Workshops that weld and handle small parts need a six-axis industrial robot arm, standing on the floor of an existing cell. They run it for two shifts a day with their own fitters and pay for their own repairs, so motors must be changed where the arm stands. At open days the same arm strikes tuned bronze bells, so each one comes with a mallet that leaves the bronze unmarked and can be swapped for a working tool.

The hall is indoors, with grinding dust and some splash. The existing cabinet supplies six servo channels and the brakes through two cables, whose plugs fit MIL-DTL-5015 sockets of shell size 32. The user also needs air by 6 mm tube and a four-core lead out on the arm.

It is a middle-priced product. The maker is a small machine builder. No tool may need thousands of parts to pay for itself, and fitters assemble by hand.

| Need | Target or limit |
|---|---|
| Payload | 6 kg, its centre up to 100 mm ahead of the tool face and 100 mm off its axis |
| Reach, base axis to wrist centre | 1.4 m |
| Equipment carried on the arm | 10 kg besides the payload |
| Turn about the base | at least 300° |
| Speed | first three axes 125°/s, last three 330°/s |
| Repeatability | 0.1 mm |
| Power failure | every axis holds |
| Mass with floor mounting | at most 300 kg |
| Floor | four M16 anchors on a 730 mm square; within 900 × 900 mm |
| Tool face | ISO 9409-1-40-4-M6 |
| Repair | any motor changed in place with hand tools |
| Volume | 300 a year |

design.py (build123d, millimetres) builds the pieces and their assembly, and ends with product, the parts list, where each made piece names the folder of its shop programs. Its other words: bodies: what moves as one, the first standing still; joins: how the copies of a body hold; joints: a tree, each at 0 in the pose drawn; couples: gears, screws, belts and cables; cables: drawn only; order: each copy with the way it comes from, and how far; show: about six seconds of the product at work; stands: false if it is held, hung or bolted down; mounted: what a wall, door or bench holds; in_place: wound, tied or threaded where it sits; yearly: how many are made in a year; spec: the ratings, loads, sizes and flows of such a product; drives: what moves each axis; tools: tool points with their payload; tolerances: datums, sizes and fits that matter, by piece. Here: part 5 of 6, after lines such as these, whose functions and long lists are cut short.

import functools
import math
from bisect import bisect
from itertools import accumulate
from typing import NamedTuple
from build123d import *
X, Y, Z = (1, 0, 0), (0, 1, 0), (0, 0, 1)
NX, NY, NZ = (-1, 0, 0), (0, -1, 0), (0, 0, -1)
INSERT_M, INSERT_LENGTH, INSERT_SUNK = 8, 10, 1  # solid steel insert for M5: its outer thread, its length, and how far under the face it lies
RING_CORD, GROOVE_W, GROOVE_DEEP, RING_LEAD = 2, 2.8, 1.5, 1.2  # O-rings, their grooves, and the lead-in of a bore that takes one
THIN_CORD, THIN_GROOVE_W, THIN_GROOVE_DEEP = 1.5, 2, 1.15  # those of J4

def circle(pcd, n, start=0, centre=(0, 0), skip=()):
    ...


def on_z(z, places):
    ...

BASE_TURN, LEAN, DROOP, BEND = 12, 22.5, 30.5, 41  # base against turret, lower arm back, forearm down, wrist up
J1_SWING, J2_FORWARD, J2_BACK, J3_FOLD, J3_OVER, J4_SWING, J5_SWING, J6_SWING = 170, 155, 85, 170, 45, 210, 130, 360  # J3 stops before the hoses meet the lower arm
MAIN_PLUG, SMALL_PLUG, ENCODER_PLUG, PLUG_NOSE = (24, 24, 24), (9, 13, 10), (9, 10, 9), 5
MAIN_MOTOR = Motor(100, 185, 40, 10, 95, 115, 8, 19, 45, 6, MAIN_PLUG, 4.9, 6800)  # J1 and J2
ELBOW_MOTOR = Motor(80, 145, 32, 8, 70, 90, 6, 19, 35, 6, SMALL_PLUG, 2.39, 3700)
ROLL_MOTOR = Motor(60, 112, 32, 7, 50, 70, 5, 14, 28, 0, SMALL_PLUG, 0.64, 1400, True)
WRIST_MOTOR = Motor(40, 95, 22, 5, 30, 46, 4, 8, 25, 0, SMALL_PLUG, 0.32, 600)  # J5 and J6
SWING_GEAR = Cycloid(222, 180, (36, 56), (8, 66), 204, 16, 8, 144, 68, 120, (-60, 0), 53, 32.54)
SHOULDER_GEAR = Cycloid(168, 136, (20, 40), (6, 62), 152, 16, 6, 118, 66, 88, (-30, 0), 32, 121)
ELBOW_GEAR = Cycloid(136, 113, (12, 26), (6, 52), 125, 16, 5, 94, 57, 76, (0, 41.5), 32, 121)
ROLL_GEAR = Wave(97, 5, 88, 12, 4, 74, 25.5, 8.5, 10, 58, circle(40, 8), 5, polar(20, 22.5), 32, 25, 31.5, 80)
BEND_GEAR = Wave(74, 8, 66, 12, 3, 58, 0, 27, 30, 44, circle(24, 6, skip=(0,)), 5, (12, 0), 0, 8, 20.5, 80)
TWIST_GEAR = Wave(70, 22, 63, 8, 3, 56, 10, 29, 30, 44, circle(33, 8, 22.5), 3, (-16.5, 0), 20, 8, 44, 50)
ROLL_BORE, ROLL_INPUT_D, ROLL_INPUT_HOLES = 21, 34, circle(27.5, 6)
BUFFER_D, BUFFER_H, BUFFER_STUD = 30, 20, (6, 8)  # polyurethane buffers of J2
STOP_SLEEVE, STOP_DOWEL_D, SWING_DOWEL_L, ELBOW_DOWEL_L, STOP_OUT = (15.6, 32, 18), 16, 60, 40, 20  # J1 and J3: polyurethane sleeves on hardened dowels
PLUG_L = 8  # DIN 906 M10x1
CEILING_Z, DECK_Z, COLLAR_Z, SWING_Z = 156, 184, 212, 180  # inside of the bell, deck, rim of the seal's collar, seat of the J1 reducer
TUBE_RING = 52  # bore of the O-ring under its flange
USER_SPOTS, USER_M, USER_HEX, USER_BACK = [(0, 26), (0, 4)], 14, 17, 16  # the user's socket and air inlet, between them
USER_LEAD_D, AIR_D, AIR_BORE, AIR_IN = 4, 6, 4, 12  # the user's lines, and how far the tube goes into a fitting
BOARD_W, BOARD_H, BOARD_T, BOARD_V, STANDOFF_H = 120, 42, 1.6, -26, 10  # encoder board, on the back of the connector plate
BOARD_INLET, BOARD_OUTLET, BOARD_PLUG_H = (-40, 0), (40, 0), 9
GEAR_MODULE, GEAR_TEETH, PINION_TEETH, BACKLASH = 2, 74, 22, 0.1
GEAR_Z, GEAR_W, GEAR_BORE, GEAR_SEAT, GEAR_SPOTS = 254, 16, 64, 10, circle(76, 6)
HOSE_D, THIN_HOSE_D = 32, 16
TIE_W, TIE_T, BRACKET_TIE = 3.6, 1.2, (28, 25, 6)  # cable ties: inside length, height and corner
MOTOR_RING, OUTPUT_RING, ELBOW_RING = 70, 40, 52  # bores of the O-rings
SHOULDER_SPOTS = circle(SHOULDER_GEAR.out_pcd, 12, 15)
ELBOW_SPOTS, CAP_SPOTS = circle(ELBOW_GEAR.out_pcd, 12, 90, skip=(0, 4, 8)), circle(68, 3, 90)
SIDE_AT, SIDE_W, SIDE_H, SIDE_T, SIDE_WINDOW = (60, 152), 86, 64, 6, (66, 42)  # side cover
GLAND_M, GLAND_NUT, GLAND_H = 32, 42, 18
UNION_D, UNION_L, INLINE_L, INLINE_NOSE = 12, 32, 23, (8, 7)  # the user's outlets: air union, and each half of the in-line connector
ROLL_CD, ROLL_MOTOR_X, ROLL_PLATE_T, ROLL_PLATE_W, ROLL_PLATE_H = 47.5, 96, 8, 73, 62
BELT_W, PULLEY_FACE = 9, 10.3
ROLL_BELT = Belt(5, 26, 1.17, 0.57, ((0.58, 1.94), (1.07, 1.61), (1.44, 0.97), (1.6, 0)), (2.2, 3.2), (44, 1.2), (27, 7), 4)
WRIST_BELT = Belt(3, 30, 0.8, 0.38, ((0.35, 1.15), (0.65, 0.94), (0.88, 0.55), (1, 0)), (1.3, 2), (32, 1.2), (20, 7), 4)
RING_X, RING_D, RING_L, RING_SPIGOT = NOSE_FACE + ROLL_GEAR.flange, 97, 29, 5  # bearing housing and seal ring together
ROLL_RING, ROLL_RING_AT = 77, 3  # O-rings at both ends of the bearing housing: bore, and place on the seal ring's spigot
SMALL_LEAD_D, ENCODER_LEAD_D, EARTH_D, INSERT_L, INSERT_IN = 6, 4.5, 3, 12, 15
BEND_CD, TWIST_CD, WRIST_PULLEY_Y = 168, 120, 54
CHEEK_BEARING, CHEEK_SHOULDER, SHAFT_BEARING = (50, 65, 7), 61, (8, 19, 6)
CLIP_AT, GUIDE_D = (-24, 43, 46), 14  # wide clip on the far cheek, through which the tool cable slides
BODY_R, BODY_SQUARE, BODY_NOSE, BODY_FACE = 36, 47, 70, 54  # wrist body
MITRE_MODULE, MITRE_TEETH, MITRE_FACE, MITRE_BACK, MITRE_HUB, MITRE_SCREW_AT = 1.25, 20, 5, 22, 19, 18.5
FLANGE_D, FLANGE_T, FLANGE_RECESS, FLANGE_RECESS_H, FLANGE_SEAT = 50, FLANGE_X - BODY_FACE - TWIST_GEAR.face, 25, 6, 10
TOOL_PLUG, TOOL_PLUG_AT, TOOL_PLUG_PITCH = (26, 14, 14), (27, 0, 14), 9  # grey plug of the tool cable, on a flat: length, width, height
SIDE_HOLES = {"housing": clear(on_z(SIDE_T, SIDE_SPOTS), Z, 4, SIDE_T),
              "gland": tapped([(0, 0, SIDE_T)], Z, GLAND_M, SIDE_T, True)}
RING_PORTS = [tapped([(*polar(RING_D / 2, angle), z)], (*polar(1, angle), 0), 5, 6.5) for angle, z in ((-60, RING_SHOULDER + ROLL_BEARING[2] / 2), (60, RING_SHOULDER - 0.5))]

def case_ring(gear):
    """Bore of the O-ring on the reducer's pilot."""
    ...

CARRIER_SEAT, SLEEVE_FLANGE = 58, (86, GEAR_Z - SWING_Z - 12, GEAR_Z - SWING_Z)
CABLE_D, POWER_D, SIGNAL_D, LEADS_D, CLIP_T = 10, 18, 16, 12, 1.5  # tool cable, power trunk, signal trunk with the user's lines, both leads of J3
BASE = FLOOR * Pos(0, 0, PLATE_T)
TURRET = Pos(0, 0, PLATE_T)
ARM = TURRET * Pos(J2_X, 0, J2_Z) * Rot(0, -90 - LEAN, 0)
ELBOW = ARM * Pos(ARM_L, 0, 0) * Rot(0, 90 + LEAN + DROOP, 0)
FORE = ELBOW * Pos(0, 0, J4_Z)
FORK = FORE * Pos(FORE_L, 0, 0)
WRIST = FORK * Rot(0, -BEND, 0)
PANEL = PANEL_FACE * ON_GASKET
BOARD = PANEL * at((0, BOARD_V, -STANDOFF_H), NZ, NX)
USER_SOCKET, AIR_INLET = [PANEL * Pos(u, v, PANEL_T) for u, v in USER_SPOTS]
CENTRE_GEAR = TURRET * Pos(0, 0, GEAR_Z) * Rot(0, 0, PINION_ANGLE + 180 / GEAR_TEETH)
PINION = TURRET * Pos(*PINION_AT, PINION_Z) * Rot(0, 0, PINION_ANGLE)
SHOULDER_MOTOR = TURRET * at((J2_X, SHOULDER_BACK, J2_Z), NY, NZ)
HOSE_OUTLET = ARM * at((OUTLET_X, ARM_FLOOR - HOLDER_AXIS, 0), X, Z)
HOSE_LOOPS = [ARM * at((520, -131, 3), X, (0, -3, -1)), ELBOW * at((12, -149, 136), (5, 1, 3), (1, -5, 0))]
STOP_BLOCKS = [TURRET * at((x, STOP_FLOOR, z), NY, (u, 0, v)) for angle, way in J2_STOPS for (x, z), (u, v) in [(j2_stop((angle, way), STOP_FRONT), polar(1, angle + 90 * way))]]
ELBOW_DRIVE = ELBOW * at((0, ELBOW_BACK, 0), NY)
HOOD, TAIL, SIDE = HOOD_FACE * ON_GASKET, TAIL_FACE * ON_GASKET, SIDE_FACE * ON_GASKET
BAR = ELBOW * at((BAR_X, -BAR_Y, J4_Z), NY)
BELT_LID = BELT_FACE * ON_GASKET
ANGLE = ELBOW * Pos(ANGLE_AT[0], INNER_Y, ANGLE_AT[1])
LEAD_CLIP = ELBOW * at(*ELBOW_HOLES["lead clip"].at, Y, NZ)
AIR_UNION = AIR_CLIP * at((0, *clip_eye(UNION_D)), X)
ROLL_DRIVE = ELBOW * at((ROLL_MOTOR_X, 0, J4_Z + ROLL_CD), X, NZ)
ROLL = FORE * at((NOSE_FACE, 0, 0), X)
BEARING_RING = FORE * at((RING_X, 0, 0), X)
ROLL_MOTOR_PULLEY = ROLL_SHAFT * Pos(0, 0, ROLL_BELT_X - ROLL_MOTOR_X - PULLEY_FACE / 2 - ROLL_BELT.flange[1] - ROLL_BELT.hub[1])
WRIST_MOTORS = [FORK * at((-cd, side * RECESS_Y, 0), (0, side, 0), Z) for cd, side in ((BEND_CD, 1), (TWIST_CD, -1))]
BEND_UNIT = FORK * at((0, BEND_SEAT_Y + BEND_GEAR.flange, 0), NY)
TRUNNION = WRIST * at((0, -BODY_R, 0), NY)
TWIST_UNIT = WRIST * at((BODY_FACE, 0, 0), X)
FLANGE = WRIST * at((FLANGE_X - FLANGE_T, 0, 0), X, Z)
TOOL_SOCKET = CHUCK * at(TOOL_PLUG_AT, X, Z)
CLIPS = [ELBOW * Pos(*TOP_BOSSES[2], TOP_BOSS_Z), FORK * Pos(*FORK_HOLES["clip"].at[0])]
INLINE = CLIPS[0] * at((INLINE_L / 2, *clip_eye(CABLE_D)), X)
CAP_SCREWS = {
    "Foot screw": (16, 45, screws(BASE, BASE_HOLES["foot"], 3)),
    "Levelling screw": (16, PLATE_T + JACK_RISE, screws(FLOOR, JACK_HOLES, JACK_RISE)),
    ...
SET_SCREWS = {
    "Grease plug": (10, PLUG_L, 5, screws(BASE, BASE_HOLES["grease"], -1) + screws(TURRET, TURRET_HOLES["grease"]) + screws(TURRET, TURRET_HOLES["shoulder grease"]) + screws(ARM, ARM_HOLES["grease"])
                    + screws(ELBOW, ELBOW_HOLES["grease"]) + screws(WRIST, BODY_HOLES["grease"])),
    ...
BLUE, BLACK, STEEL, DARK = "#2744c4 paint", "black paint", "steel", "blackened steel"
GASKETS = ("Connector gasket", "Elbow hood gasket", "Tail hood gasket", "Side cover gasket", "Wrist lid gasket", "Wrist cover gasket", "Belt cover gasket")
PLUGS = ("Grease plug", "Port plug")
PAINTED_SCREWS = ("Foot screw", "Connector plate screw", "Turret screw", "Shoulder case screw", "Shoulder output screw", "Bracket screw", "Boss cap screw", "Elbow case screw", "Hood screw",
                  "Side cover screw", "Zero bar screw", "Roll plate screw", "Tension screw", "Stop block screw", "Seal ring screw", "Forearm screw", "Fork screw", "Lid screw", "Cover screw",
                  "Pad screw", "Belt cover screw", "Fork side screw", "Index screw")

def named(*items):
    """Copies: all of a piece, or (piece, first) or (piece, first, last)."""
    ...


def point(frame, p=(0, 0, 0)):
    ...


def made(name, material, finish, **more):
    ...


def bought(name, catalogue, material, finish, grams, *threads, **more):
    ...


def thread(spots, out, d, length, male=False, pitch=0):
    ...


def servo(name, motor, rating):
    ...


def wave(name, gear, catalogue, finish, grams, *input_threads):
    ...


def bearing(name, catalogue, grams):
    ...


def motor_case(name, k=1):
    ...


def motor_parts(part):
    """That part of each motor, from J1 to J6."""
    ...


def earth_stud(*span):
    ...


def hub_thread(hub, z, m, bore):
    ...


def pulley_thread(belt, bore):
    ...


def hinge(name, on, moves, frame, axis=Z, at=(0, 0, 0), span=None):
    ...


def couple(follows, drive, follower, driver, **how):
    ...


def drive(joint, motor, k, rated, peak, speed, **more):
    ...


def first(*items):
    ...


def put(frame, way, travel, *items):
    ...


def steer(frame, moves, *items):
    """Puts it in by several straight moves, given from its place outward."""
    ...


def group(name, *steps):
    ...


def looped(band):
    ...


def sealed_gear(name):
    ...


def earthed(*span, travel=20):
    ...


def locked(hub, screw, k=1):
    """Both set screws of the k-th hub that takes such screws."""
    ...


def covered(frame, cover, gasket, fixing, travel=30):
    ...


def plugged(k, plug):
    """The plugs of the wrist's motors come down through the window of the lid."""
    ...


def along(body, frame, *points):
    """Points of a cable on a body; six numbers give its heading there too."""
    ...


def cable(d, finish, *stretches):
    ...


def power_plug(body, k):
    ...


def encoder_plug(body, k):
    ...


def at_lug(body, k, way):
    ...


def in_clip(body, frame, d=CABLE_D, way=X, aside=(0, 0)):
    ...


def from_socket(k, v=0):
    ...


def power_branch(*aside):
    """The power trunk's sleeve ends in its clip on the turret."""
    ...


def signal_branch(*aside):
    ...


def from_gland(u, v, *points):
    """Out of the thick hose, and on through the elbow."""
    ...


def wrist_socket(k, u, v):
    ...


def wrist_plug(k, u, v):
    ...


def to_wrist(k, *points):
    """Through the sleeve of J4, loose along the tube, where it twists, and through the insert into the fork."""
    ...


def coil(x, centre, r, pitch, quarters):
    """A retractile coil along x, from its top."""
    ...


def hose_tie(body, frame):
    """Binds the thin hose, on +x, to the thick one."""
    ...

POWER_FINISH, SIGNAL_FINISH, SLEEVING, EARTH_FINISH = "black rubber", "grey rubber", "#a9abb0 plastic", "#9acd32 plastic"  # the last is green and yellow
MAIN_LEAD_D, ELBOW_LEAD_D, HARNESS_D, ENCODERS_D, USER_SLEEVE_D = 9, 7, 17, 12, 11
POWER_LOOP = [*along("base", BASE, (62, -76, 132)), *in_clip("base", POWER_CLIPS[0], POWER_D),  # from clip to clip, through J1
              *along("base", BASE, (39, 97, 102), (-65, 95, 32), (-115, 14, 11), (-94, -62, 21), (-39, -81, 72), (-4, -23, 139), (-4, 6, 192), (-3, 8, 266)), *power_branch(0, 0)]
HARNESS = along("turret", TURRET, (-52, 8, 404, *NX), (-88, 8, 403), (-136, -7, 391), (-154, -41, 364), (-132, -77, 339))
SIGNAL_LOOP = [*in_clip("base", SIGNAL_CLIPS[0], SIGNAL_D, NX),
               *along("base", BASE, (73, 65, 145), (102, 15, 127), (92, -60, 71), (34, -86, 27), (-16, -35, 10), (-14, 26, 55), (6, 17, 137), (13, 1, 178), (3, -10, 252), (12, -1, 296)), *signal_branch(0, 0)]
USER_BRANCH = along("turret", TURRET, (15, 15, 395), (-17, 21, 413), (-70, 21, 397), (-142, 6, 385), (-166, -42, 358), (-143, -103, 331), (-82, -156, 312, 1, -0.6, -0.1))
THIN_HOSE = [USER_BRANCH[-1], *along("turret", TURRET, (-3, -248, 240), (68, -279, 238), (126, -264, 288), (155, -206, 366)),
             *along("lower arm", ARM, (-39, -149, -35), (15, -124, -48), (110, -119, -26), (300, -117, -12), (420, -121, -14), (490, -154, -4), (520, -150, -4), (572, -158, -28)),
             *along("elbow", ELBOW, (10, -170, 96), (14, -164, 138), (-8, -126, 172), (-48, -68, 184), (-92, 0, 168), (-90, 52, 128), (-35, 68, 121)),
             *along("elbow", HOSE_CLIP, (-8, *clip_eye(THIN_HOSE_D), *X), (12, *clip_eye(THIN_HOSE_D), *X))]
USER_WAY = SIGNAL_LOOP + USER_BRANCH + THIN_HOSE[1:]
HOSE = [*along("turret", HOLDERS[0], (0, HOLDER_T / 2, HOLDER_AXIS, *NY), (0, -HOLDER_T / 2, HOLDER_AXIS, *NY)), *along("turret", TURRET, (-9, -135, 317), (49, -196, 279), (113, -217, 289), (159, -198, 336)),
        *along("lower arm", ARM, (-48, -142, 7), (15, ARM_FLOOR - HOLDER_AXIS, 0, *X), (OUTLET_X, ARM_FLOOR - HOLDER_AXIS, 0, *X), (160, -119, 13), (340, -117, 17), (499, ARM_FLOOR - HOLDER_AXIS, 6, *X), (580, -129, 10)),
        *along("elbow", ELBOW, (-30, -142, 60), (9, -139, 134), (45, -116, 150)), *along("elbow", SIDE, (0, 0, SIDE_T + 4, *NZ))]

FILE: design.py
TOOL_WAY = [*along("elbow", ELBOW, (161, -17, 201, 1, 0.1, -0.6), (226, -4, 177)), *along("forearm", FORE, (380, 28, 56)),
            *along("forearm", FORK, (-212, 69, 61), (-160, 94, 27), (-142, 122, 15, 0.25, 1, 0), *coil(-142, (122, -15), 30, 16, 15), (-78, 91, 27), (-59, 73, 52)),
            *in_clip("forearm", CLIPS[1], GUIDE_D), *along("wrist", WRIST, (42, 49, 45), (67, 17, 43), (84, 4, 37)), *along("flange", TOOL_SOCKET, (-TOOL_PLUG[0] / 2 + 6, 0, TOOL_PLUG[2] / 2 + 1, *X))]
SWING_UNIT = "cycloidal reducer, hollow, size 50, 32.54 to 1, 490 N m, with main bearings for 1764 N m of tilt"
SHOULDER_UNIT = "cycloidal reducer, size 40, 121 to 1, 412 N m, with main bearings for 1666 N m of tilt and input gear"
ELBOW_UNIT = "cycloidal reducer, size 25, 121 to 1, 245 N m, with main bearings for 784 N m of tilt and input gear"
ROLL_UNIT = "strain wave reducer, size 20 with hollow input shaft in two lip seals, without output bearing, 80 to 1, 34 N m"
ROLL_BEARING_UNIT = "crossed roller bearing 50 x 80 x 13, split outer ring, 20.9 kN"  # 670 N m of tilt; J3's peak asks 470
J3_POSE = 90 + LEAN + DROOP
SERVO_PLUG = "servo motor plug, keyed and latched, "
HYBRID = "coded and latched, 5 poles of 7 A, 250 V, 2 leading earth poles, 7 screened poles for the encoder"
DOWEL_HOSTS = {"Link dowel": ("Base", "Turret", "Turret", "Lower arm", "Lower arm", "Elbow housing", "Roll hub", "Wrist fork"), "Output dowel": ("Roll hub", "Wrist body", "Tool flange"),
               "Swing stop dowel": ("Base",), "Elbow stop dowel": ("Lower arm", "Lower arm"), "Bar dowel": ("Elbow housing",), "Bar diamond pin": ("Elbow housing",)}

product = {
    "name": "Six-axis industrial robot arm, 6 kg, 1.4 m",
    "yearly": 300,
    "pieces": {
        **made("Floor plate", "mild steel S235", BLACK), **made("Base", "cast iron", BLUE), **made("Turret", "ductile iron", BLUE), **made("Lower arm", "ductile iron", BLUE),
        **made("Elbow housing", "aluminium A356", BLUE), **made("Forearm tube", "aluminium A356", BLUE), **made("Wrist fork", "aluminium A356", BLUE),
        **made("Wrist cover", "aluminium A356", BLUE), **made("Elbow hood", "aluminium A356", BLUE), **made("Tail hood", "aluminium A356", BLUE),
        **made("Connector plate", "mild steel S235", BLUE), **made("Name plate", "aluminium 5052-H32", "#5a1820 paint"), **made("Cable bracket", "mild steel S235", BLUE),
        **made("Side cover", "aluminium 5052-H32", BLUE, threads=thread(SIDE_HOLES["gland"].at, Z, GLAND_M, SIDE_T)), **made("Zero bar", "mild steel S235", BLUE), **made("Wrist lid", "aluminium 5052-H32", BLUE),
        **made("Roll motor plate", "mild steel S235", DARK), **made("Wrist motor plate", "mild steel S235", DARK),
        **made("Cable tube", "steel C45", DARK), **made("Centre gear", "case-hardening steel 16MnCr5", STEEL), **made("Pinion", "case-hardening steel 16MnCr5", STEEL),
        **made("Boss cap", "aluminium 6061-T6", BLUE), **made("Seal ring", "aluminium 6061-T6", BLUE), **made("Roll hub", "steel C45", BLUE),
        **made("Cable sleeve", "aluminium 6061-T6", "aluminium"), **made("Roll pulley", "aluminium 6061-T6", "aluminium"), **made("Wrist body", "aluminium 7075-T6", BLACK),
        **made("Trunnion", "steel C45", STEEL), **made("Cross shaft", "steel C45", STEEL), **made("Tool flange", "steel C45", DARK),
        **made("Mallet holder", "aluminium 6061-T6", BLACK), **made("Mallet rod", "stainless steel 304", "stainless steel"), **made("Mallet head", "beech", "#a8261e paint"),
        **made("Encoder board", "FR4", "green plastic"), **made("Stop block", "steel C45", BLUE), **made("Bearing housing", "steel C45", BLUE),
        **{k: v for name in GASKETS for k, v in made(name, "rubber NBR", "black rubber").items()},
        **made("Belt cover", "aluminium 5052-H32", BLUE), **made("Connector bracket", "steel DC01", "zinc steel"), **made("Index plate", "mild steel S235", BLUE),

        **servo("Main", MAIN_MOTOR, "1.5 kW"), **servo("Elbow", ELBOW_MOTOR, "750 W"), **servo("Roll", ROLL_MOTOR, "200 W"), **servo("Wrist", WRIST_MOTOR, "100 W"),
        **bought("Swing reducer case", SWING_UNIT, STEEL, BLUE, 7000, thread(on_z(SWING_GEAR.flange[1], circle(SWING_GEAR.pcd, SWING_GEAR.count)), Z, 8, SWING_GEAR.flange[1] - SWING_GEAR.flange[0])),
        **bought("Swing reducer carrier", SWING_UNIT, STEEL, STEEL, 7000),
        **bought("Swing reducer input", SWING_UNIT, STEEL, STEEL, 600, thread(on_z(SLEEVE_FLANGE[2], GEAR_SPOTS), Z, 4, 9)),
        **bought("Shoulder reducer case", SHOULDER_UNIT, STEEL, BLUE, 3700),
        **bought("Shoulder reducer carrier", SHOULDER_UNIT, STEEL, BLUE, 4900, thread(on_z(0, [(u, -v) for u, v in SHOULDER_SPOTS]), NZ, 8, 16)),
        **bought("Shoulder reducer input gear", SHOULDER_UNIT, STEEL, STEEL, 230),
        **bought("Elbow reducer case", ELBOW_UNIT, STEEL, BLUE, 1550),
        **bought("Elbow reducer carrier", ELBOW_UNIT, STEEL, BLUE, 2250, thread(on_z(0, [(u, -v) for u, v in ELBOW_SPOTS]), NZ, 8, 16)),
        **bought("Elbow reducer input gear", ELBOW_UNIT, STEEL, STEEL, 230),
        **wave("Roll", ROLL_GEAR, ROLL_UNIT, BLUE, (800, 180, 85), thread(on_z(-ROLL_GEAR.shaft_end, ROLL_INPUT_HOLES), NZ, 3, 5)), **bought("Roll reducer seal", ROLL_UNIT, "rubber NBR", "black rubber", 2),
        **wave("Bend", BEND_GEAR, "strain wave reducer, flat unit 20 with input shaft and sealed cross roller bearing, 80 to 1, 24 N m", DARK, (430, 230, 15)),
        **wave("Twist", TWIST_GEAR, "strain wave reducer, flat unit 20 with input shaft and sealed cross roller bearing, 50 to 1, 17 N m", DARK, (660, 220, 30)),
        **bearing("Gear", "thin section bearing 60 x 78 x 10, radial, 11.4 kN", 100), **bearing("Cheek", "thin section bearing 61810-2RS, 50 x 65 x 7, radial, sealed, 6.1 kN", 50), **bearing("Shaft", "ball bearing 698-2RS, 8 x 19 x 6", 7),
        **bought("Roll bearing inner ring", ROLL_BEARING_UNIT, "bearing steel", STEEL, 113.2), **bought("Roll bearing outer ring", ROLL_BEARING_UNIT, "bearing steel", STEEL, 156.8),
        **bought("Swing seal", "rotary shaft seal 180 x 200 x 10, type A, nbr", "rubber NBR", "black rubber", 100),
        **bought("Tube seal", "rotary shaft seal 50 x 72 x 8, type A, nbr", "rubber NBR", "black rubber", 25),
        **bought("Roll seal", "rotary shaft seal 60 x 72 x 7, type A, nbr", "rubber NBR", "black rubber", 15),
        **{name: {"bought": f"ORING {bore}x{RING_CORD}"} for name, bore in (("Main motor O-ring", MOTOR_RING), ("Output O-ring", OUTPUT_RING), ("Elbow motor O-ring", ELBOW_RING), ("Tube O-ring", TUBE_RING),
                                                                                ("Swing case O-ring", case_ring(SWING_GEAR)), ("Shoulder case O-ring", case_ring(SHOULDER_GEAR)), ("Elbow case O-ring", case_ring(ELBOW_GEAR)))},
        "Roll O-ring": {"bought": f"ORING {ROLL_RING}x{THIN_CORD}"},
        **bought("Roll motor pulley", "toothed pulley 26-5M-09 with flanges and hub, bore 14", "aluminium", "aluminium", 45, pulley_thread(ROLL_BELT, ROLL_MOTOR.shaft)),
        **bought("Wrist pulley", "toothed pulley 30-3M-09 with flanges and hub, bore 8", "aluminium", "aluminium", 24, pulley_thread(WRIST_BELT, WRIST_MOTOR.shaft)),
        **bought("Driven pulley", "toothed pulley 30-3M-09 with hub, no flanges, bore 8", "aluminium", "aluminium", 22, pulley_thread(WRIST_BELT, WRIST_MOTOR.shaft)),  # the belt slides on over it
        **{k: v for name, belt, span in (("Roll belt", ROLL_BELT, ROLL_CD), ("Bend belt", WRIST_BELT, BEND_CD), ("Twist belt", WRIST_BELT, TWIST_CD)) for k, v in
           bought(name, f"timing belt HTD {belt.pitch}M, {belt.pitch} mm pitch, {BELT_W} wide, endless, {2 * span + belt.teeth * belt.pitch} long", "rubber", "black rubber", 9, flexible=True).items()},
        **bought("Mitre gear", "mitre gear module 1.25, 20 teeth, bore 8, hardened steel", STEEL, DARK, 26, hub_thread(MITRE_HUB, MITRE_SCREW_AT, 4, SHAFT_BEARING[0])),
        **bought("Shim ring", "spacer ring 8 x 11 x 3, steel", STEEL, STEEL, 1), **bought("Mitre spacer", "spacer sleeve 8.1 x 11 x 20, steel, ends ground", STEEL, STEEL, 7),
        **bought("Thread insert", "solid thread insert, M5 inside, M8 outside, 10 long, steel, coated with high-strength thread lock", STEEL, DARK, 2,
                 thread([(0, 0, INSERT_LENGTH)], Z, INSERT_M, INSERT_LENGTH, True), thread([(0, 0, INSERT_LENGTH)], Z, ELBOW_GEAR.screw, INSERT_LENGTH)),
        **bought("Stop buffer", "stop buffer 30 x 20, polyurethane 90 Shore A, with stud M6 x 8", "TPU", "#d9b200 plastic", 22, thread([(0, 0, 0)], Z, *BUFFER_STUD, True)),
        **bought("Stop sleeve", "tubular spring 32 x 16 x 18, polyurethane 90 Shore A", "TPU", "#d9b200 plastic", 13),
        **{k: v for name, length in (("Swing stop dowel", SWING_DOWEL_L), ("Elbow stop dowel", ELBOW_DOWEL_L)) for k, v in
           bought(name, f"hardened dowel pin {STOP_DOWEL_D} m6 x {length}, steel, ISO 8734", STEEL, STEEL, 1.57 * length).items()},
        **bought("Hose holder", "split system holder for corrugated conduit, 32 outside", "PA6", "black plastic", 60),
        **bought("Hose gland", "straight fitting M32x1.5 with strain relief, for corrugated conduit, 32 outside", "PA6", "black plastic", 22, thread([(0, 0, 0)], Z, GLAND_M, SIDE_T, True)),
        **bought("Main power plug", SERVO_PLUG + "4 power poles of 30 A and 2 for the brake, 630 V, IP67", "PA6", "black plastic", 30),
        **bought("Power plug", SERVO_PLUG + "4 power poles of 7 A and 2 for the brake, 250 V, IP67", "PA6", "black plastic", 4),
        **bought("Encoder plug", SERVO_PLUG + "7 poles for the encoder, screened, IP67", "PA6", "grey plastic", 3),
        **bought("Tool plug", "cable plug with screw-on housing and strain relief, for 10 mm cable", "PA6", "grey plastic", 8),
        **bought("Wrist socket", "snap-in panel socket, " + HYBRID, "PA6", "black plastic", 5), **bought("Wrist plug", "cable plug, " + HYBRID, "PA6", "black plastic", 4),
        **bought("User socket", "circular connector M12 A, 4 pins, panel, front mount M14x1, 250 V, 4 A", "brass", STEEL, 22, thread([(0, 0, 0)], Z, USER_M, USER_BACK, True)),
        **bought("Inline socket", "circular connector M8 A, 4 poles, cable socket, 30 V, 3 A, IP67", "PA6", "white plastic", 4, thread([(0, 0, 0)], Z, INLINE_NOSE[0], INLINE_NOSE[1] + 2, pitch=1)),
        **bought("Inline plug", "circular connector M8 A, 4 poles, cable plug, 30 V, 3 A, IP67", "PA6", "white plastic", 4, thread([(0, 0, 0)], Z, *INLINE_NOSE, True, 1)),
        **bought("Air inlet", "push-in pneumatic bulkhead union M14x1, 6 mm tube, 10 bar", "brass", STEEL, 24, thread([(0, 0, 0)], Z, USER_M, USER_BACK, True)),
        **bought("Air union", "push-in pneumatic union, 6 mm tube, self-sealing, 10 bar", "PBT-GF30", "black plastic", 6),
        **bought("Hose outlet", "split branch sleeve with grommet, for corrugated conduit, 32 outside", "TPE", "black plastic", 4),
        **bought("Sleeve bush", "edge protection bush for 18 mm tube", "PA6", "white plastic", 1),
        **bought("Lead insert", "split multiple sealing insert for 46 mm bore, five leads", "rubber NBR", "black rubber", 22),
        **bought("Power socket", "circular connector MIL-DTL-5015, flange socket 32-7 for motors, brakes and earth, 500 V, 7 poles of 23 A, the earth leading, and 28 of 13 A", "aluminium", "aluminium", 130),
        **bought("Signal socket", "circular connector MIL-DTL-5015, flange socket 32-8 for encoders, 30 poles", "aluminium", "aluminium", 130),
        **bought("Earth lug", "ring terminal M4 for 2.5 mm2, tinned copper, protective earth", "copper", STEEL, 1),
        **bought("Earth washer", "spring lock washer M4, DIN 127 B, 4.1 x 7.6 x 0.9", STEEL, "zinc steel", 0.2),
        **bought("Roll plate washer", "heavy washer DIN 7349 M5, 5.3 x 15 x 2, hardened steel, 300 HV", STEEL, BLUE, 2.4),
        **bought("Bracket tie", f"cable tie 140 x {TIE_W}", "PA6", "white plastic", 1, flexible=True),
        **bought("Standoff", "hexagon standoff M3 x 10, male and female", "brass", "brass", 2, thread([(0, 0, 0)], Z, 3, 4, True), thread([(0, 0, STANDOFF_H)], Z, 3, 7)),
        **bought("Trunk clip", "P-clip for 16 mm cable, hole M5", "PA6", "white plastic", 2), **bought("Power trunk clip", "P-clip for 18 mm cable, hole M5", "PA6", "white plastic", 3),
        **bought("Elbow cable clip", "P-clip for 10 mm cable, hole M5", "PA6", "white plastic", 2), **bought("Wrist cable clip", "P-clip for 14 mm cable, hole M4", "PA6", "black plastic", 2),
        **bought("Lead clip", "P-clip for 12 mm cable, hole M4", "PA6", "white plastic", 2), **bought("Hose clip", "P-clip for 16 mm cable, hole M5", "PA6", "white plastic", 2),
        **bought("Air union clip", "P-clip for 12 mm cable, hole M5", "PA6", "white plastic", 2),
        **{k: v for name in PLUGS for k, v in bought(name, "taper screw plug DIN906 M10x1, steel, hexagon socket 5", STEEL, BLUE, 4, thread([(0, 0, 0)], Z, 10, PLUG_L, True)).items()},
        "Stop pin": {"bought": "ISO2338 20x60"}, **bought("Link dowel", "diamond locating pin 6 x 16, hardened and ground steel", STEEL, STEEL, 3), "Output dowel": {"bought": "ISO2338 4x10"},
        "Bar dowel": {"bought": "ISO2338 4x10"}, **bought("Bar diamond pin", "diamond locating pin 4 x 10, hardened and ground steel", STEEL, STEEL, 1),
        "Foot pin": {"bought": "ISO2338 10x24"}, **bought("Foot diamond pin", "diamond dowel pin 10 m6 x 24, head 9.96, hardened and ground steel", STEEL, STEEL, 12),
        **bought("Tool pin", "diamond dowel pin 6 m6 x 14, head 5.98, hardened and ground steel", STEEL, STEEL, 3), "Foot washer": {"bought": "ISO7089 M16"},
        **{name: {"bought": f"ISO4762 M{m}x{length}", "finish": BLUE if name in PAINTED_SCREWS else DARK} for name, (m, length, places) in CAP_SCREWS.items()},
        **{name: {"bought": f"ISO4026 M{m}x{length}", "finish": DARK} for name, (m, length, key, places) in SET_SCREWS.items() if name not in PLUGS},
    },
    "bodies": {
        "base": named("Floor plate", "Base"),
        "turret": named("Turret", "Swing reducer case", "Gear bearing outer ring", "Tube seal", "Stop pin", *motor_case("Main", 1), *motor_case("Main", 2), "Main motor O-ring", "Shoulder reducer case", "Name plate",
                        "Cable bracket", "Bracket tie", ("Trunk clip", 2), ("Power trunk clip", 2), ("Trunk clip screw", 3, 4), "Swing case O-ring", "Shoulder case O-ring", *earth_stud(5, 7), "Main power plug",
                        ("Encoder plug", 1, 2), ("Hose holder", 1), "Stop block", "Stop buffer", "Stop block screw", ("Link dowel", 2, 3), "Turret screw", "Main motor screw", "Shoulder case screw",
                        "Name plate screw", "Bracket screw", ("Holder screw", 1, 2), ("Grease plug", 2, 4)),
        "centre gear": named("Centre gear", "Swing reducer input", "Gear screw", "Gear bearing inner ring"),
        "swing rotor": named(("Main motor rotor", 1), "Pinion", "Pinion set screw"),
        "shoulder rotor": named(("Main motor rotor", 2), "Shoulder reducer input gear", ("Input gear screw", 1)),
        "lower arm": named("Lower arm", "Shoulder reducer carrier", "Elbow reducer carrier", "Output O-ring", "Boss cap", ("Hose holder", 2, 3), ("Stop sleeve", 2, 3), "Elbow stop dowel", ("Link dowel", 4, 5), ("Holder screw", 3, 6),
                           "Shoulder output screw", "Elbow output screw", "Boss cap screw", ("Grease plug", 5, 6), *earth_stud(8), "Hose outlet"),
        "elbow": named("Elbow housing", "Elbow reducer case", *motor_case("Elbow"), "Elbow motor O-ring", "Elbow hood", "Tail hood", "Side cover", "Elbow hood gasket", "Tail hood gasket", "Side cover gasket",
                       "Hose gland", *earth_stud(9, 10), ("Power plug", 1, 2), ("Encoder plug", 3, 4), ("Link dowel", 6), "Zero bar", "Elbow cable clip", "Roll motor plate", *motor_case("Roll"), "Roll belt",
                       "Roll reducer housing", "Bearing housing", "Roll bearing outer ring", "Seal ring", "Roll seal", "Elbow case screw", "Elbow motor screw", "Hood screw", "Side cover screw", "Zero bar screw",
                       "Roll motor screw", "Roll plate screw", "Roll plate washer", "Tension screw", "Seal ring screw", "Elbow clip screw", ("Grease plug", 7), "Port plug", "Elbow case O-ring",
                       "Thread insert", "Bar dowel", "Bar diamond pin", "Pad screw", "Belt cover", "Belt cover gasket", "Belt cover screw", "Connector bracket", "Connector bracket screw", "Wrist socket", "Wrist plug",
                       "Lead clip", "Lead clip screw", "Hose clip", "Air union clip", "Air union", "Inline socket", "Inline plug", ("Roll reducer seal", 1), "Roll O-ring", "Roll grease screw"),
        "elbow rotor": named("Elbow motor rotor", "Elbow reducer input gear", ("Input gear screw", 2)),
        "roll rotor": named("Roll motor rotor", "Roll motor pulley", "Roll set screw"),
        "roll input": named("Roll pulley", "Roll reducer input", "Roll pulley screw"),
        "forearm": named("Forearm tube", "Roll reducer output", "Roll hub", "Cable sleeve", "Wrist fork", "Wrist lid", "Wrist cover", "Wrist cable clip", "Wrist motor plate", *motor_case("Wrist", 1), *motor_case("Wrist", 2),
                         "Bend belt", "Twist belt", "Bend reducer housing", "Cheek bearing outer ring", "Hub screw", "Forearm screw", "Fork screw", "Lid screw", "Cover screw", "Wrist motor screw", "Motor plate screw",
                         "Bend case screw", "Wrist clip screw", "Roll bearing inner ring", "Sleeve bush", "Lead insert", "Wrist lid gasket", "Wrist cover gasket", *earth_stud(11), ("Power plug", 3, 4),
                         ("Encoder plug", 5, 6), ("Link dowel", 7, 8), ("Output dowel", 1), ("Roll reducer seal", 2), "Fork side screw", "Index plate", "Index screw"),
        "bend rotor": named(("Wrist motor rotor", 1), ("Wrist pulley", 1), ("Pulley set screw", 1, 2)),
        "bend input": named("Bend reducer input", ("Driven pulley", 1), ("Pulley set screw", 5, 6)),
        "twist rotor": named(("Wrist motor rotor", 2), ("Wrist pulley", 2), ("Pulley set screw", 3, 4)),
        "wrist": named("Wrist body", "Bend reducer output", "Trunnion", "Cheek bearing inner ring", "Shaft bearing outer ring", "Twist reducer housing", "Bend output screw", "Trunnion screw", "Twist case screw",
                       ("Output dowel", 2), ("Grease plug", 8)),
        "cross shaft": named("Cross shaft", "Shaft bearing inner ring", "Shim ring", ("Driven pulley", 2), ("Pulley set screw", 7, 8), ("Mitre gear", 1), ("Mitre set screw", 1, 2)),
        "twist input": named("Twist reducer input", ("Mitre gear", 2), ("Mitre set screw", 3, 4), "Mitre spacer"),
        "flange": named("Tool flange", "Twist reducer output", "Flange screw", "Tool pin", "Mallet holder", "Tool screw", "Mallet rod", "Rod set screw", "Mallet head", ("Output dowel", 3),
                        "Tool plug", "Tool plug screw"),
    },
    "joins": [*[[pin, "Floor plate-1", "press"] for pin in named("Foot pin", "Foot diamond pin")], ["Stop pin-1", "Turret-1", "press"], ["Tool pin-1", "Mallet holder-1", "press"],
              ["Swing seal-1", "Base-1", "press"], ["Tube seal-1", "Turret-1", "press"], ["Roll seal-1", "Seal ring-1", "press"],
              ["Gear bearing inner ring-1", "Swing reducer input-1", "press"], ["Cheek bearing inner ring-1", "Trunnion-1", "press"], ["Roll bearing inner ring-1", "Roll hub-1", "press"],
              *[[dowel, f"{host}-1", "press"] for name, hosts in DOWEL_HOSTS.items() for dowel, host in zip(named(name), hosts)],
              *[[sleeve, dowel, "press"] for sleeve, dowel in zip(named("Stop sleeve"), named("Swing stop dowel", "Elbow stop dowel"))],
              *[[plug, socket, "press"] for plug, socket in zip(named("Main power plug", "Power plug"), motor_parts("stator"))],
              *[[plug, socket, "press"] for plug, socket in zip(named("Encoder plug"), motor_parts("encoder"))],
              ["Sleeve bush-1", "Cable sleeve-1", "press"], ["Lead insert-1", "Forearm tube-1", "press"],
              *[[socket, "Connector bracket-1", "snap"] for socket in named("Wrist socket")], *[[plug, socket, "press"] for plug, socket in zip(named("Wrist plug"), named("Wrist socket"))],
              ["Elbow cable clip-1", "Inline socket-1", "clamp"], ["Air union clip-1", "Air union-1", "clamp"],
              *[[ring, "Trunnion-1", "press"] for ring in named("Shaft bearing outer ring")], *[[ring, "Cross shaft-1", "press"] for ring in named("Shaft bearing inner ring")],
              *[[tie, "Cable bracket-1", "tie"] for tie in named("Bracket tie")], ["Cable sleeve-1", "Roll hub-1", "glue"], ["Mallet head-1", "Mallet rod-1", "glue"]],
    "joints": [
        hinge("J1", "base", "turret", TURRET, Z, (0, 0, SWING_Z + 30), (BASE_TURN - J1_SWING, BASE_TURN + J1_SWING)),
        hinge("J2", "turret", "lower arm", ARM, Y, (0, -45, 0), (LEAN - J2_BACK, LEAN + J2_FORWARD)),
        hinge("J3", "lower arm", "elbow", ELBOW, Y, (0, -48, 0), (-J3_OVER - J3_POSE, J3_FOLD - J3_POSE)),
        hinge("J4", "elbow", "forearm", FORE, X, (RING_X, 0, 0), (-J4_SWING, J4_SWING)),
        hinge("J5", "forearm", "wrist", FORK, NY, span=(-J5_SWING - BEND, J5_SWING - BEND)),
        hinge("J6", "wrist", "flange", WRIST, X, (BODY_FACE + 15, 0, 0), (-J6_SWING, J6_SWING)),
        hinge("centre gear", "turret", "centre gear", CENTRE_GEAR), hinge("swing rotor", "turret", "swing rotor", PINION),
        hinge("shoulder rotor", "turret", "shoulder rotor", SHOULDER_MOTOR, NZ), hinge("elbow rotor", "elbow", "elbow rotor", ELBOW_DRIVE, NZ),
        hinge("roll input", "elbow", "roll input", ROLL), hinge("roll rotor", "elbow", "roll rotor", ROLL_DRIVE),
        hinge("bend input", "forearm", "bend input", BEND_UNIT), hinge("bend rotor", "forearm", "bend rotor", WRIST_MOTORS[0], NZ),
        hinge("twist input", "wrist", "twist input", TWIST_UNIT), hinge("cross shaft", "wrist", "cross shaft", TRUNNION), hinge("twist rotor", "forearm", "twist rotor", WRIST_MOTORS[1]),
    ],
    "couples": [
        couple("centre gear", "J1", "Swing reducer input", "Swing reducer carrier", ratio=-SWING_GEAR.ratio, unit=True),
        couple("swing rotor", "centre gear", "Pinion", "Centre gear", ratio=-GEAR_TEETH / PINION_TEETH),
        couple("shoulder rotor", "J2", "Shoulder reducer input gear", "Shoulder reducer carrier", ratio=SHOULDER_GEAR.ratio, unit=True),
        couple("elbow rotor", "J3", "Elbow reducer input gear", "Elbow reducer carrier", ratio=-ELBOW_GEAR.ratio, unit=True),
        couple("roll input", "J4", "Roll reducer input", "Roll reducer output", ratio=-ROLL_GEAR.ratio, unit=True),
        couple("roll rotor", "roll input", "Roll motor pulley", "Roll pulley", belt="Roll belt-1"),
        couple("bend input", "J5", "Bend reducer input", "Bend reducer output", ratio=-BEND_GEAR.ratio, unit=True),
        couple("bend rotor", "bend input", ("Wrist pulley", 1), ("Driven pulley", 1), belt="Bend belt-1"),
        couple("twist input", "J6", "Twist reducer input", "Twist reducer output", ratio=-TWIST_GEAR.ratio, unit=True),
        couple("cross shaft", "twist input", ("Mitre gear", 1), ("Mitre gear", 2), ratio=-1),
        couple("twist rotor", "cross shaft", ("Wrist pulley", 2), ("Driven pulley", 2), belt="Twist belt-1"),  # the motor also turns with J5, turn for turn
    ],
    "drives": [drive("J1", "Main", 1, 392, 980, 140), drive("J2", "Main", 2, 412, 1029, 160), drive("J3", "Elbow", 1, 231, 612, 170),
               drive("J4", "Roll", 1, 34, 74, 450), drive("J5", "Wrist", 1, 18, 43, 375), drive("J6", "Wrist", 2, 11, 32, 550, **{"with": "J5"})],
    "tools": [{"on": "Tool flange-1", "at": point(FLANGE, (0, 0, FLANGE_T)), "payload_kg": 6}],
    # Supplies, all from the controller's cabinet, whose stop button cuts the servo drives and lets the brakes close:
    #   220 V three-phase from six servo drives, by the power socket: J1 and J2 8.2 A (18 at the reducers' peak torque, on six 23 A poles and 2.5 mm2), J3 4.1 A (12, on 0.75 mm2),
    #   J4 1.5 A (4.5), J5 and J6 1.1 A (3.3), on 0.5 mm2; the earth is on the seventh 23 A pole, which leads.
    #   24 V, 3 A from the drives' brake outputs, by the power socket with a common return: J1 and J2 0.8 A, J3 0.42 A, J4 0.36 A, J5 and J6 0.3 A; each brake's pair lies in its motor's power lead.
    #   5 V, 0.6 A and six RS-485 pairs, by the signal socket and the encoder board: 0.1 A for each encoder.
    #   3.6 V from the cell on the encoder board keeps the encoders' turn counts.
    #   24 V, 2 A or signals on four cores, and air of up to 7 bar, both from the user, by the user socket and the air inlet.
    # The harness has two parts, which meet at two plugs on the bracket in the elbow; the contacts of the twelve motor plugs are latched in after threading. In the two trunks and the thick hose its cores lie loose
    # in one sleeve; each motor's branch has a sleeve of its own. The trunks have 120 mm to spare behind the connector plate, so that it comes out to change the cell, and 700 mm or more between their
    # clips to twist with J1. On the turret J1 and J2 branch off; the rest runs in the thick hose to the gland, and from there to J3, J4 and the bracket, all behind the belt of J4.
    # The wrist's part runs from its plugs straight into the sleeve of J4, and on to J5 and J6.
    # Both hoses are corrugated polyurethane, which bends to two diameters.
    # The user's lead (4) and air tube (6) pass J1 in the signal trunk's sleeve, and J2 and J3 side by side in the thin hose (12 inside). On the elbow the tube ends in a union that is shut until a tool's tube
    # is pushed in, and the lead in the in-line socket. The tool's lead starts there, in a jacket of 10 that slides through the wide clip on the fork; its coil gives 650 mm to J4, J5 and J6;
    # Earth wires of 2.5 mm2, each with its own lug and screw at either end, run from the power socket to the base, from the base to connector plate and turret, from the turret to lower arm and elbow,
    # and from the elbow, by a leading pole of J5's plug, to the fork. They pass J1 in the power trunk's sleeve, and J2 and J3 in the thick hose. Each motor also has an earth core in its power lead.
    "cables": [
        cable(6, SIGNAL_FINISH, from_socket(1), along("base", BASE, (-159, -44, 99), (-145, -42, 80), (-154, -41, 58)), along("base", BOARD, (*BOARD_INLET, BOARD_T + BOARD_PLUG_H, *NZ))),
        cable(POWER_D, SIGNAL_FINISH, from_socket(0), along("base", BASE, (-122, 17, 94), (-68, -79, 83), (0, -105, 102)), POWER_LOOP),
        cable(ENCODERS_D, SIGNAL_FINISH, along("base", BOARD, (*BOARD_OUTLET, BOARD_T + BOARD_PLUG_H, *Z)), along("base", BASE, (-122, 16, 41), (-85, -18, 57), (-65, -24, 100), (-58, 10, 138), (-42, 59, 145)), SIGNAL_LOOP[:1]),
        cable(SIGNAL_D, SIGNAL_FINISH, SIGNAL_LOOP),
        cable(MAIN_LEAD_D, POWER_FINISH, power_branch(1, 4), along("turret", TURRET, (13, 22, 371), (38, 24, 381), (113, 20, 374), (139, 27, 346), (131, 51, 318), (100, 74, 321)), power_plug("turret", 1)),
        cable(ENCODER_LEAD_D, SIGNAL_FINISH, signal_branch(3, 0), along("turret", TURRET, (35, 11, 378), (69, 22, 389), (99, 49, 384), (102, 83, 386), (84, 104, 404)), encoder_plug("turret", 1)),
        cable(MAIN_LEAD_D, POWER_FINISH, power_branch(-2, 3), along("turret", TURRET, (12, 24, 380), (42, 31, 396), (77, 35, 397), (137, 39, 391)), power_plug("turret", 2)),
        cable(ENCODER_LEAD_D, SIGNAL_FINISH, signal_branch(3, 2), along("turret", TURRET, (38, 17, 384), (65, 26, 404), (98, 54, 409), (126, 106, 398)), encoder_plug("turret", 2)),
        cable(HARNESS_D, SLEEVING, power_branch(0, 0), along("turret", TURRET, (-13, 14, 388, -1, -0.1, 1)), HARNESS, HOSE[:1]),
        cable(9, SIGNAL_FINISH, signal_branch(-1, -1), along("turret", TURRET, (1, 13, 391), (-17, 12, 403)), HARNESS[:1]),  # the encoders of J3 to J6
        cable(HOSE_D, "black plastic", HOSE),
        cable(USER_SLEEVE_D, SLEEVING, signal_branch(0, 0), USER_BRANCH), cable(THIN_HOSE_D, "black plastic", THIN_HOSE),
        hose_tie("lower arm", HOSE_LOOPS[0]), hose_tie("elbow", HOSE_LOOPS[1]),
        cable(USER_LEAD_D, "black rubber", along("base", USER_SOCKET, (0, 0, -USER_BACK, *NZ)), along("base", BASE, (-160, -12, 112), (-138, -44, 124), (-100, -34, 130), (-84, 24, 134), (-48, 74, 134)), USER_WAY,
              along("elbow", ELBOW, (96, 58, 183), (112, 33, 211), (105, 12, 229), (79, 3, 233), (74, -12, 219)), along("elbow", INLINE, (0, 0, -INLINE_L, *Z))),
        cable(AIR_D, "#3f6fe0 plastic", along("base", AIR_INLET, (0, 0, -USER_BACK, *NZ)), along("base", BASE, (-163, -8, 75), (-127, -34, 71), (-105, -31, 108), (-92, 23, 125), (-50, 76, 121)), USER_WAY,
              along("elbow", ELBOW, (99, 63, 194), (129, 60, 216), (155, 58, 218), (171, 58, 200), (175, 58, 174), (162, 58, 156)), along("elbow", AIR_UNION, (0, 0, UNION_L / 2, *NZ))),
        cable(USER_LEAD_D, "black rubber", along("elbow", INLINE, (0, 0, INLINE_L, *Z)), TOOL_WAY), cable(CABLE_D, "black rubber", TOOL_WAY),
        cable(ELBOW_LEAD_D, POWER_FINISH, from_gland(6, -5, (66, -42, 142), (70, -29, 125)), in_clip("elbow", LEAD_CLIP, LEADS_D, X, (2.4, 0)),
              along("elbow", ELBOW, (79, -18, 51), (87, -4, 31), (79, 10, 18), (50, 29, 13)), power_plug("elbow", 3)),
        cable(ENCODER_LEAD_D, SIGNAL_FINISH, from_gland(8, 2, (71, -43, 148), (76, -30, 127)), in_clip("elbow", LEAD_CLIP, LEADS_D, X, (-3.6, 0)),
              along("elbow", ELBOW, (77, -35, 48), (88, -5, 22), (74, 14, 9), (52, 26, 7), (45, 44, 2), (43, 74, -6)), encoder_plug("elbow", 3)),
        cable(SMALL_LEAD_D, POWER_FINISH, from_gland(-6, 5, (46, -40, 148), (23, -33, 134), (1, -26, 125), (-5, -12, 116), (4, 3, 111)), power_plug("elbow", 4)),
        cable(ENCODER_LEAD_D, SIGNAL_FINISH, from_gland(2, 2, (62, -45, 151), (61, -33, 135), (56, -22, 118), (42, -10, 113)), encoder_plug("elbow", 4)),
        cable(SMALL_LEAD_D, POWER_FINISH, from_gland(-5, -5, (47, -38, 140), (21, -32, 120), (2, -23, 102), (-3, -2, 96), (9, 15, 98)), wrist_socket(5, 2, -4)),
        cable(ENCODER_LEAD_D, SIGNAL_FINISH, from_gland(-3, 0, (53, -41, 149), (42, -29, 128), (3, -19, 118), (-1, -4, 102), (19, 9, 97)), wrist_socket(5, 2, 4)),
        cable(SMALL_LEAD_D, POWER_FINISH, from_gland(0, -8, (54, -45, 143), (38, -36, 138), (12, -30, 128), (5, -21, 114), (14, -12, 101)), wrist_socket(6, 2, -5)),
        cable(ENCODER_LEAD_D, SIGNAL_FINISH, from_gland(3, 8, (61, -41, 156), (57, -33, 143), (46, -36, 128), (24, -35, 118), (20, -24, 105)), wrist_socket(6, 2, 3)),
        cable(SMALL_LEAD_D, POWER_FINISH, wrist_plug(5, -2, -3),
              to_wrist(0, (-192, 8, -16), (-168, 7, -35), (-146, 20, -39), (-135, 35, -26), (-139, 41, -4), (-149, 35, 14), (-159, 25, 22)), power_plug("forearm", 5)),
        cable(ENCODER_LEAD_D, SIGNAL_FINISH, wrist_plug(5, 2.5, 2), to_wrist(1, (-205, 11, 12), (-190, 8, 16), (-178, -1, 22)), encoder_plug("forearm", 5)),
        cable(ENCODER_LEAD_D, SIGNAL_FINISH, wrist_plug(6, -2.5, 3),
              to_wrist(2, (-200, -10, -14), (-172, -15, -25), (-153, -27, -16), (-146, -32, 7), (-139, -27, 21), (-128, -17, 31), (-117, -3, 30)), encoder_plug("forearm", 6)),
        cable(SMALL_LEAD_D, POWER_FINISH, wrist_plug(6, 2, -4), to_wrist(3, (-194, -6, 16), (-177, -13, 32), (-161, -31, 36), (-145, -36, 34), (-131, -29, 28)), power_plug("forearm", 6)),
        cable(EARTH_D, EARTH_FINISH, from_socket(0, 15), along("base", BASE, (-160, 52, 122), (-132, 46, 128), (-122, 4, 124), (-96, -48, 128), (-72, -64, 146)), at_lug("base", 2, NX)),
        cable(EARTH_D, EARTH_FINISH, at_lug("base", 1, X), along("base", BASE, (-188, -28, 125), (-164, -36, 125), (-132, -62, 96), (-92, -66, 110), (-46, -84, 136)), at_lug("base", 3, NX)),
        cable(EARTH_D, EARTH_FINISH, at_lug("base", 4, X), along("base", BASE, (8, -72, 141), (15, -94, 130), (42, -96, 126)), POWER_LOOP,
              along("turret", TURRET, (1, 14, 369), (9, 10, 386)), at_lug("turret", 5, NX)),
        cable(EARTH_D, EARTH_FINISH, at_lug("turret", 6, X), along("turret", TURRET, (0, 8, 409), (-28, 8, 406)), HARNESS, HOSE[:8], along("lower arm", HOSE_OUTLET, (0, 0, -HOSE_D / 2, *Z), (HOSE_D / 2, 0, 0, *X)),
              along("lower arm", ARM, (73, -118, 31), (73, -104, 33), (71, -96, 17), (65, -98, 3)), at_lug("lower arm", 8, NX)),
        cable(EARTH_D, EARTH_FINISH, at_lug("turret", 7, X), along("turret", TURRET, (2, 8, 420), (-26, 8, 408)), HARNESS, HOSE[:-1],
              from_gland(-3, 9, (51, -41, 162), (28, -32, 166), (8, -20, 172), (2, 0, 175), (8, 20, 171), (22, 33, 165)), at_lug("elbow", 9, NX)),
        cable(EARTH_D, EARTH_FINISH, at_lug("elbow", 10, X), along("elbow", ELBOW, (56, 35, 156), (35, 36, 132), (16, 32, 113), (19, 27, 100)), wrist_socket(5, 2, -10)),
        cable(EARTH_D, EARTH_FINISH, wrist_plug(5, 0, 7.5), to_wrist(4, (-198, 5, -6), (-179, 21, -20), (-161, 34, -24), (-141, 44, -20), (-122, 49, -12), (-102, 51, -3)), at_lug("forearm", 11, NX)),
    ],
    "order": [
        first("Floor plate"), put(BASE, Z, 30, "Foot pin", "Foot diamond pin"), put(BASE, Z, 40, "Levelling screw"),
        group("base", first("Base"), put(BASE, NZ, 30, ("Power trunk clip", 1), ("Trunk clip", 1)), put(BASE, NZ, 30, ("Trunk clip screw", 1, 2)), *earthed(2, 4)),
        put(BASE, Z, 40, "@base"), put(BASE, Z, 30, "Foot washer"), put(BASE, Z, 70, "Foot screw"),
        put(BASE, Z, 60, "Tube O-ring"), put(BASE, Z, 60, "Cable tube"), put(BASE, Z, 140, "Tube screw"), put(BASE, Z, 130, "Swing seal"), put(BASE, X, 30, ("Grease plug", 1)),
        put(BASE, Z, 50, "Swing stop dowel", ("Link dowel", 1)), put(BASE, Z, 30, ("Stop sleeve", 1)),
        group("connector plate", first("Connector plate"), put(PANEL, Z, 30, "User socket", "Air inlet"), put(PANEL, Z, 30, "Power socket", "Signal socket"), put(PANEL, Z, 30, "Socket screw"), *earthed(1), put(BOARD, Z, 20, "Standoff"),
              put(BOARD, Z, 20, "Encoder board"), put(BOARD, Z, 20, "Board screw")),
        *covered(PANEL, "@connector plate", "Connector gasket", "Connector plate screw", 60),
        put(BASE, Z, 140, "Swing reducer case", "Swing reducer carrier", "Swing reducer input"), put(BASE, Z, 140, "Carrier screw"), looped("Swing case O-ring"),
        put(BASE, Z, 60, "Centre gear"), put(BASE, Z, 60, "Gear screw"), put(BASE, Z, 40, "Gear bearing inner ring", "Gear bearing outer ring"),
        group("turret", first("Turret"), put(TURRET, NZ, 80, "Tube seal"), put(TURRET, NZ, 40, "Stop pin", ("Link dowel", 2))),
        put(TURRET, Z, 120, "@turret"), put(TURRET, Z, 90, "Turret screw"), put(TURRET, Z, 30, ("Grease plug", 2)), put(TURRET, Y, 20, "Cable bracket"), put(TURRET, Y, 30, "Bracket screw"),
        put(TURRET, Y, 20, ("Power trunk clip", 2), ("Trunk clip", 2)), put(TURRET, Y, 30, ("Trunk clip screw", 3, 4)), *earthed(5, 7),

        put(TURRET, NY, 20, "Name plate"), put(TURRET, NY, 20, "Name plate screw"), put(TURRET, Z, 30, ("Hose holder", 1)), put(TURRET, Z, 70, ("Holder screw", 1, 2)),
        group("swing drive", first(*motor_case("Main", 1), ("Main motor rotor", 1)), put(TURRET, NZ, 50, "Pinion"), put(PINION, NX, 40, "Pinion set screw")),
        put(TURRET, Z, 20, ("Main motor O-ring", 1)), put(TURRET, Z, 80, "@swing drive"), put(TURRET, Z, 210, ("Main motor screw", 1, 4)), *plugged(1, ("Main power plug", 1)),
        put(TURRET, NY, 20, ("Link dowel", 3)), sealed_gear("Shoulder"), put(TURRET, NY, 70, "@shoulder gear"), put(TURRET, NY, 60, "Shoulder case screw"),
        put(TURRET, Y, 20, ("Grease plug", 3, 4)), put(TURRET, Y, 20, ("Main motor O-ring", 2)), put(TURRET, Y, 70, *motor_case("Main", 2), ("Main motor rotor", 2)), put(TURRET, Y, 210, ("Main motor screw", 5, 8)),
        *plugged(2, ("Main power plug", 2)), put(TURRET, NY, 80, ("Input gear screw", 1)),
        *[group(f"stop {k}", first(("Stop block", k)), put(block, NX, 20, ("Stop buffer", k))) for k, block in enumerate(STOP_BLOCKS, 1)],
        put(TURRET, NY, 50, "@stop 1"), put(TURRET, NY, 50, "@stop 2"), put(TURRET, NY, 60, "Stop block screw"),
        group("lower arm", first("Lower arm"), put(ARM, Y, 20, "Output O-ring"), put(ARM, Y, 30, "Elbow stop dowel", ("Link dowel", 4, 5)), put(ARM, Y, 30, ("Stop sleeve", 2, 3)), put(ARM, NY, 70, ("Grease plug", 5, 6))),
        put(ARM, NY, 60, "@lower arm"), put(ARM, NY, 100, "Shoulder output screw"), *earthed(8, travel=80),
        group("elbow", first("Elbow housing"), *earthed(9, 10, travel=110), put(ELBOW, NY, 20, "Thread insert"), put(ELBOW, NY, 20, ("Link dowel", 6), "Bar dowel", "Bar diamond pin"),
              sealed_gear("Elbow"), put(ELBOW, NY, 70, "@elbow gear"), put(ELBOW, NY, 50, "Elbow case screw"),
              put(ELBOW, Y, 70, "Elbow motor O-ring"), put(ELBOW, Y, 100, *motor_case("Elbow"), "Elbow motor rotor"), put(ELBOW, Y, 170, "Elbow motor screw"), *plugged(3, ("Power plug", 1)),
              put(ELBOW, NY, 80, ("Input gear screw", 2)), *covered(HOOD, "Elbow hood", "Elbow hood gasket", ("Hood screw", 1, 4), 130), put(ELBOW, NX, 30, ("Grease plug", 7)), put(ELBOW, NY, 30, "Port plug", "Pad screw"),
              group("roll gear", first("Roll reducer housing", "Roll reducer output", "Roll reducer input", "Roll reducer seal"), put(FORE, NX, 20, "Roll pulley"), put(FORE, NX, 30, "Roll pulley screw")),
              put(FORE, X, 70, "@roll gear"), put(FORE, X, 20, ("Roll O-ring", 1)),
              group("bearing housing", first("Bearing housing"), *[put(BEARING_RING, port.out, 20, ("Roll grease screw", k)) for k, port in enumerate(RING_PORTS, 1)]),
              put(FORE, X, 30, "@bearing housing"), put(FORE, X, 30, "Roll bearing inner ring", "Roll bearing outer ring"),
              group("seal ring", first("Seal ring"), put(FORE, X, 20, "Roll seal"), looped(("Roll O-ring", 2))), put(FORE, X, 30, "@seal ring"), put(FORE, X, 60, "Seal ring screw"),
              group("roll hub", first("Roll hub"), put(FORE, NX, 40, "Cable sleeve"), put(FORE, NX, 20, ("Output dowel", 1)), put(FORE, X, 20, ("Link dowel", 7))),
              put(FORE, X, 120, "@roll hub"), put(FORE, X, 50, "Hub screw"),  # studs in the reducer's output draw the hub into the inner ring, so neither gear nor rollers bear the press
              steer(FORE, [(-12, 0, 0), (0, 80, 0)], "Sleeve bush"), put(ELBOW, Y, 100, "Lead clip"), put(ELBOW, Y, 100, "Lead clip screw"),
              group("connector bracket", first("Connector bracket"), put(ANGLE, X, 20, "Wrist socket")),
              steer(ELBOW, [(0, 1, 0), (0, 0, 12), (12, 0, 0), (0, 100, 0)], "@connector bracket"), put(ELBOW, Y, 100, "Connector bracket screw"),
              group("roll drive", first("Roll motor plate"), put(FORE, NX, 40, *motor_case("Roll"), "Roll motor rotor"), put(FORE, NX, 130, "Roll motor screw"), put(FORE, X, 30, "Roll motor pulley"),
                    *locked(ROLL_MOTOR_PULLEY, "Roll set screw"), *plugged(4, ("Power plug", 2)), looped("Roll belt")),  # the belt hangs on the motor's pulley before that passes between the posts
              put(FORE, NX, 130, "@roll drive"),  # with the motor down; by the window the belt is led over the sleeve and the roll pulley; a new one also takes the wrist's two plugs through its loop
              put(ELBOW, Z, 30, "Tension screw"),
              put(FORE, X, 70, "Roll plate washer"), put(FORE, X, 110, "Roll plate screw"),
              *[steer(ELBOW, [(PLUG_NOSE + 2, 0, 0), (0, 90, 0)], ("Wrist plug", k)) for k in (2, 1)], *covered(BELT_LID, "Belt cover", "Belt cover gasket", "Belt cover screw"),
              *covered(TAIL, "Tail hood", "Tail hood gasket", ("Hood screw", 5, 8), 60),
              group("side cover", first("Side cover"), put(SIDE, Z, 20, "Hose gland")), *covered(SIDE, "@side cover", "Side cover gasket", "Side cover screw"),
              put(BAR, Z, 20, "Zero bar"), put(BAR, Z, 30, "Zero bar screw"),
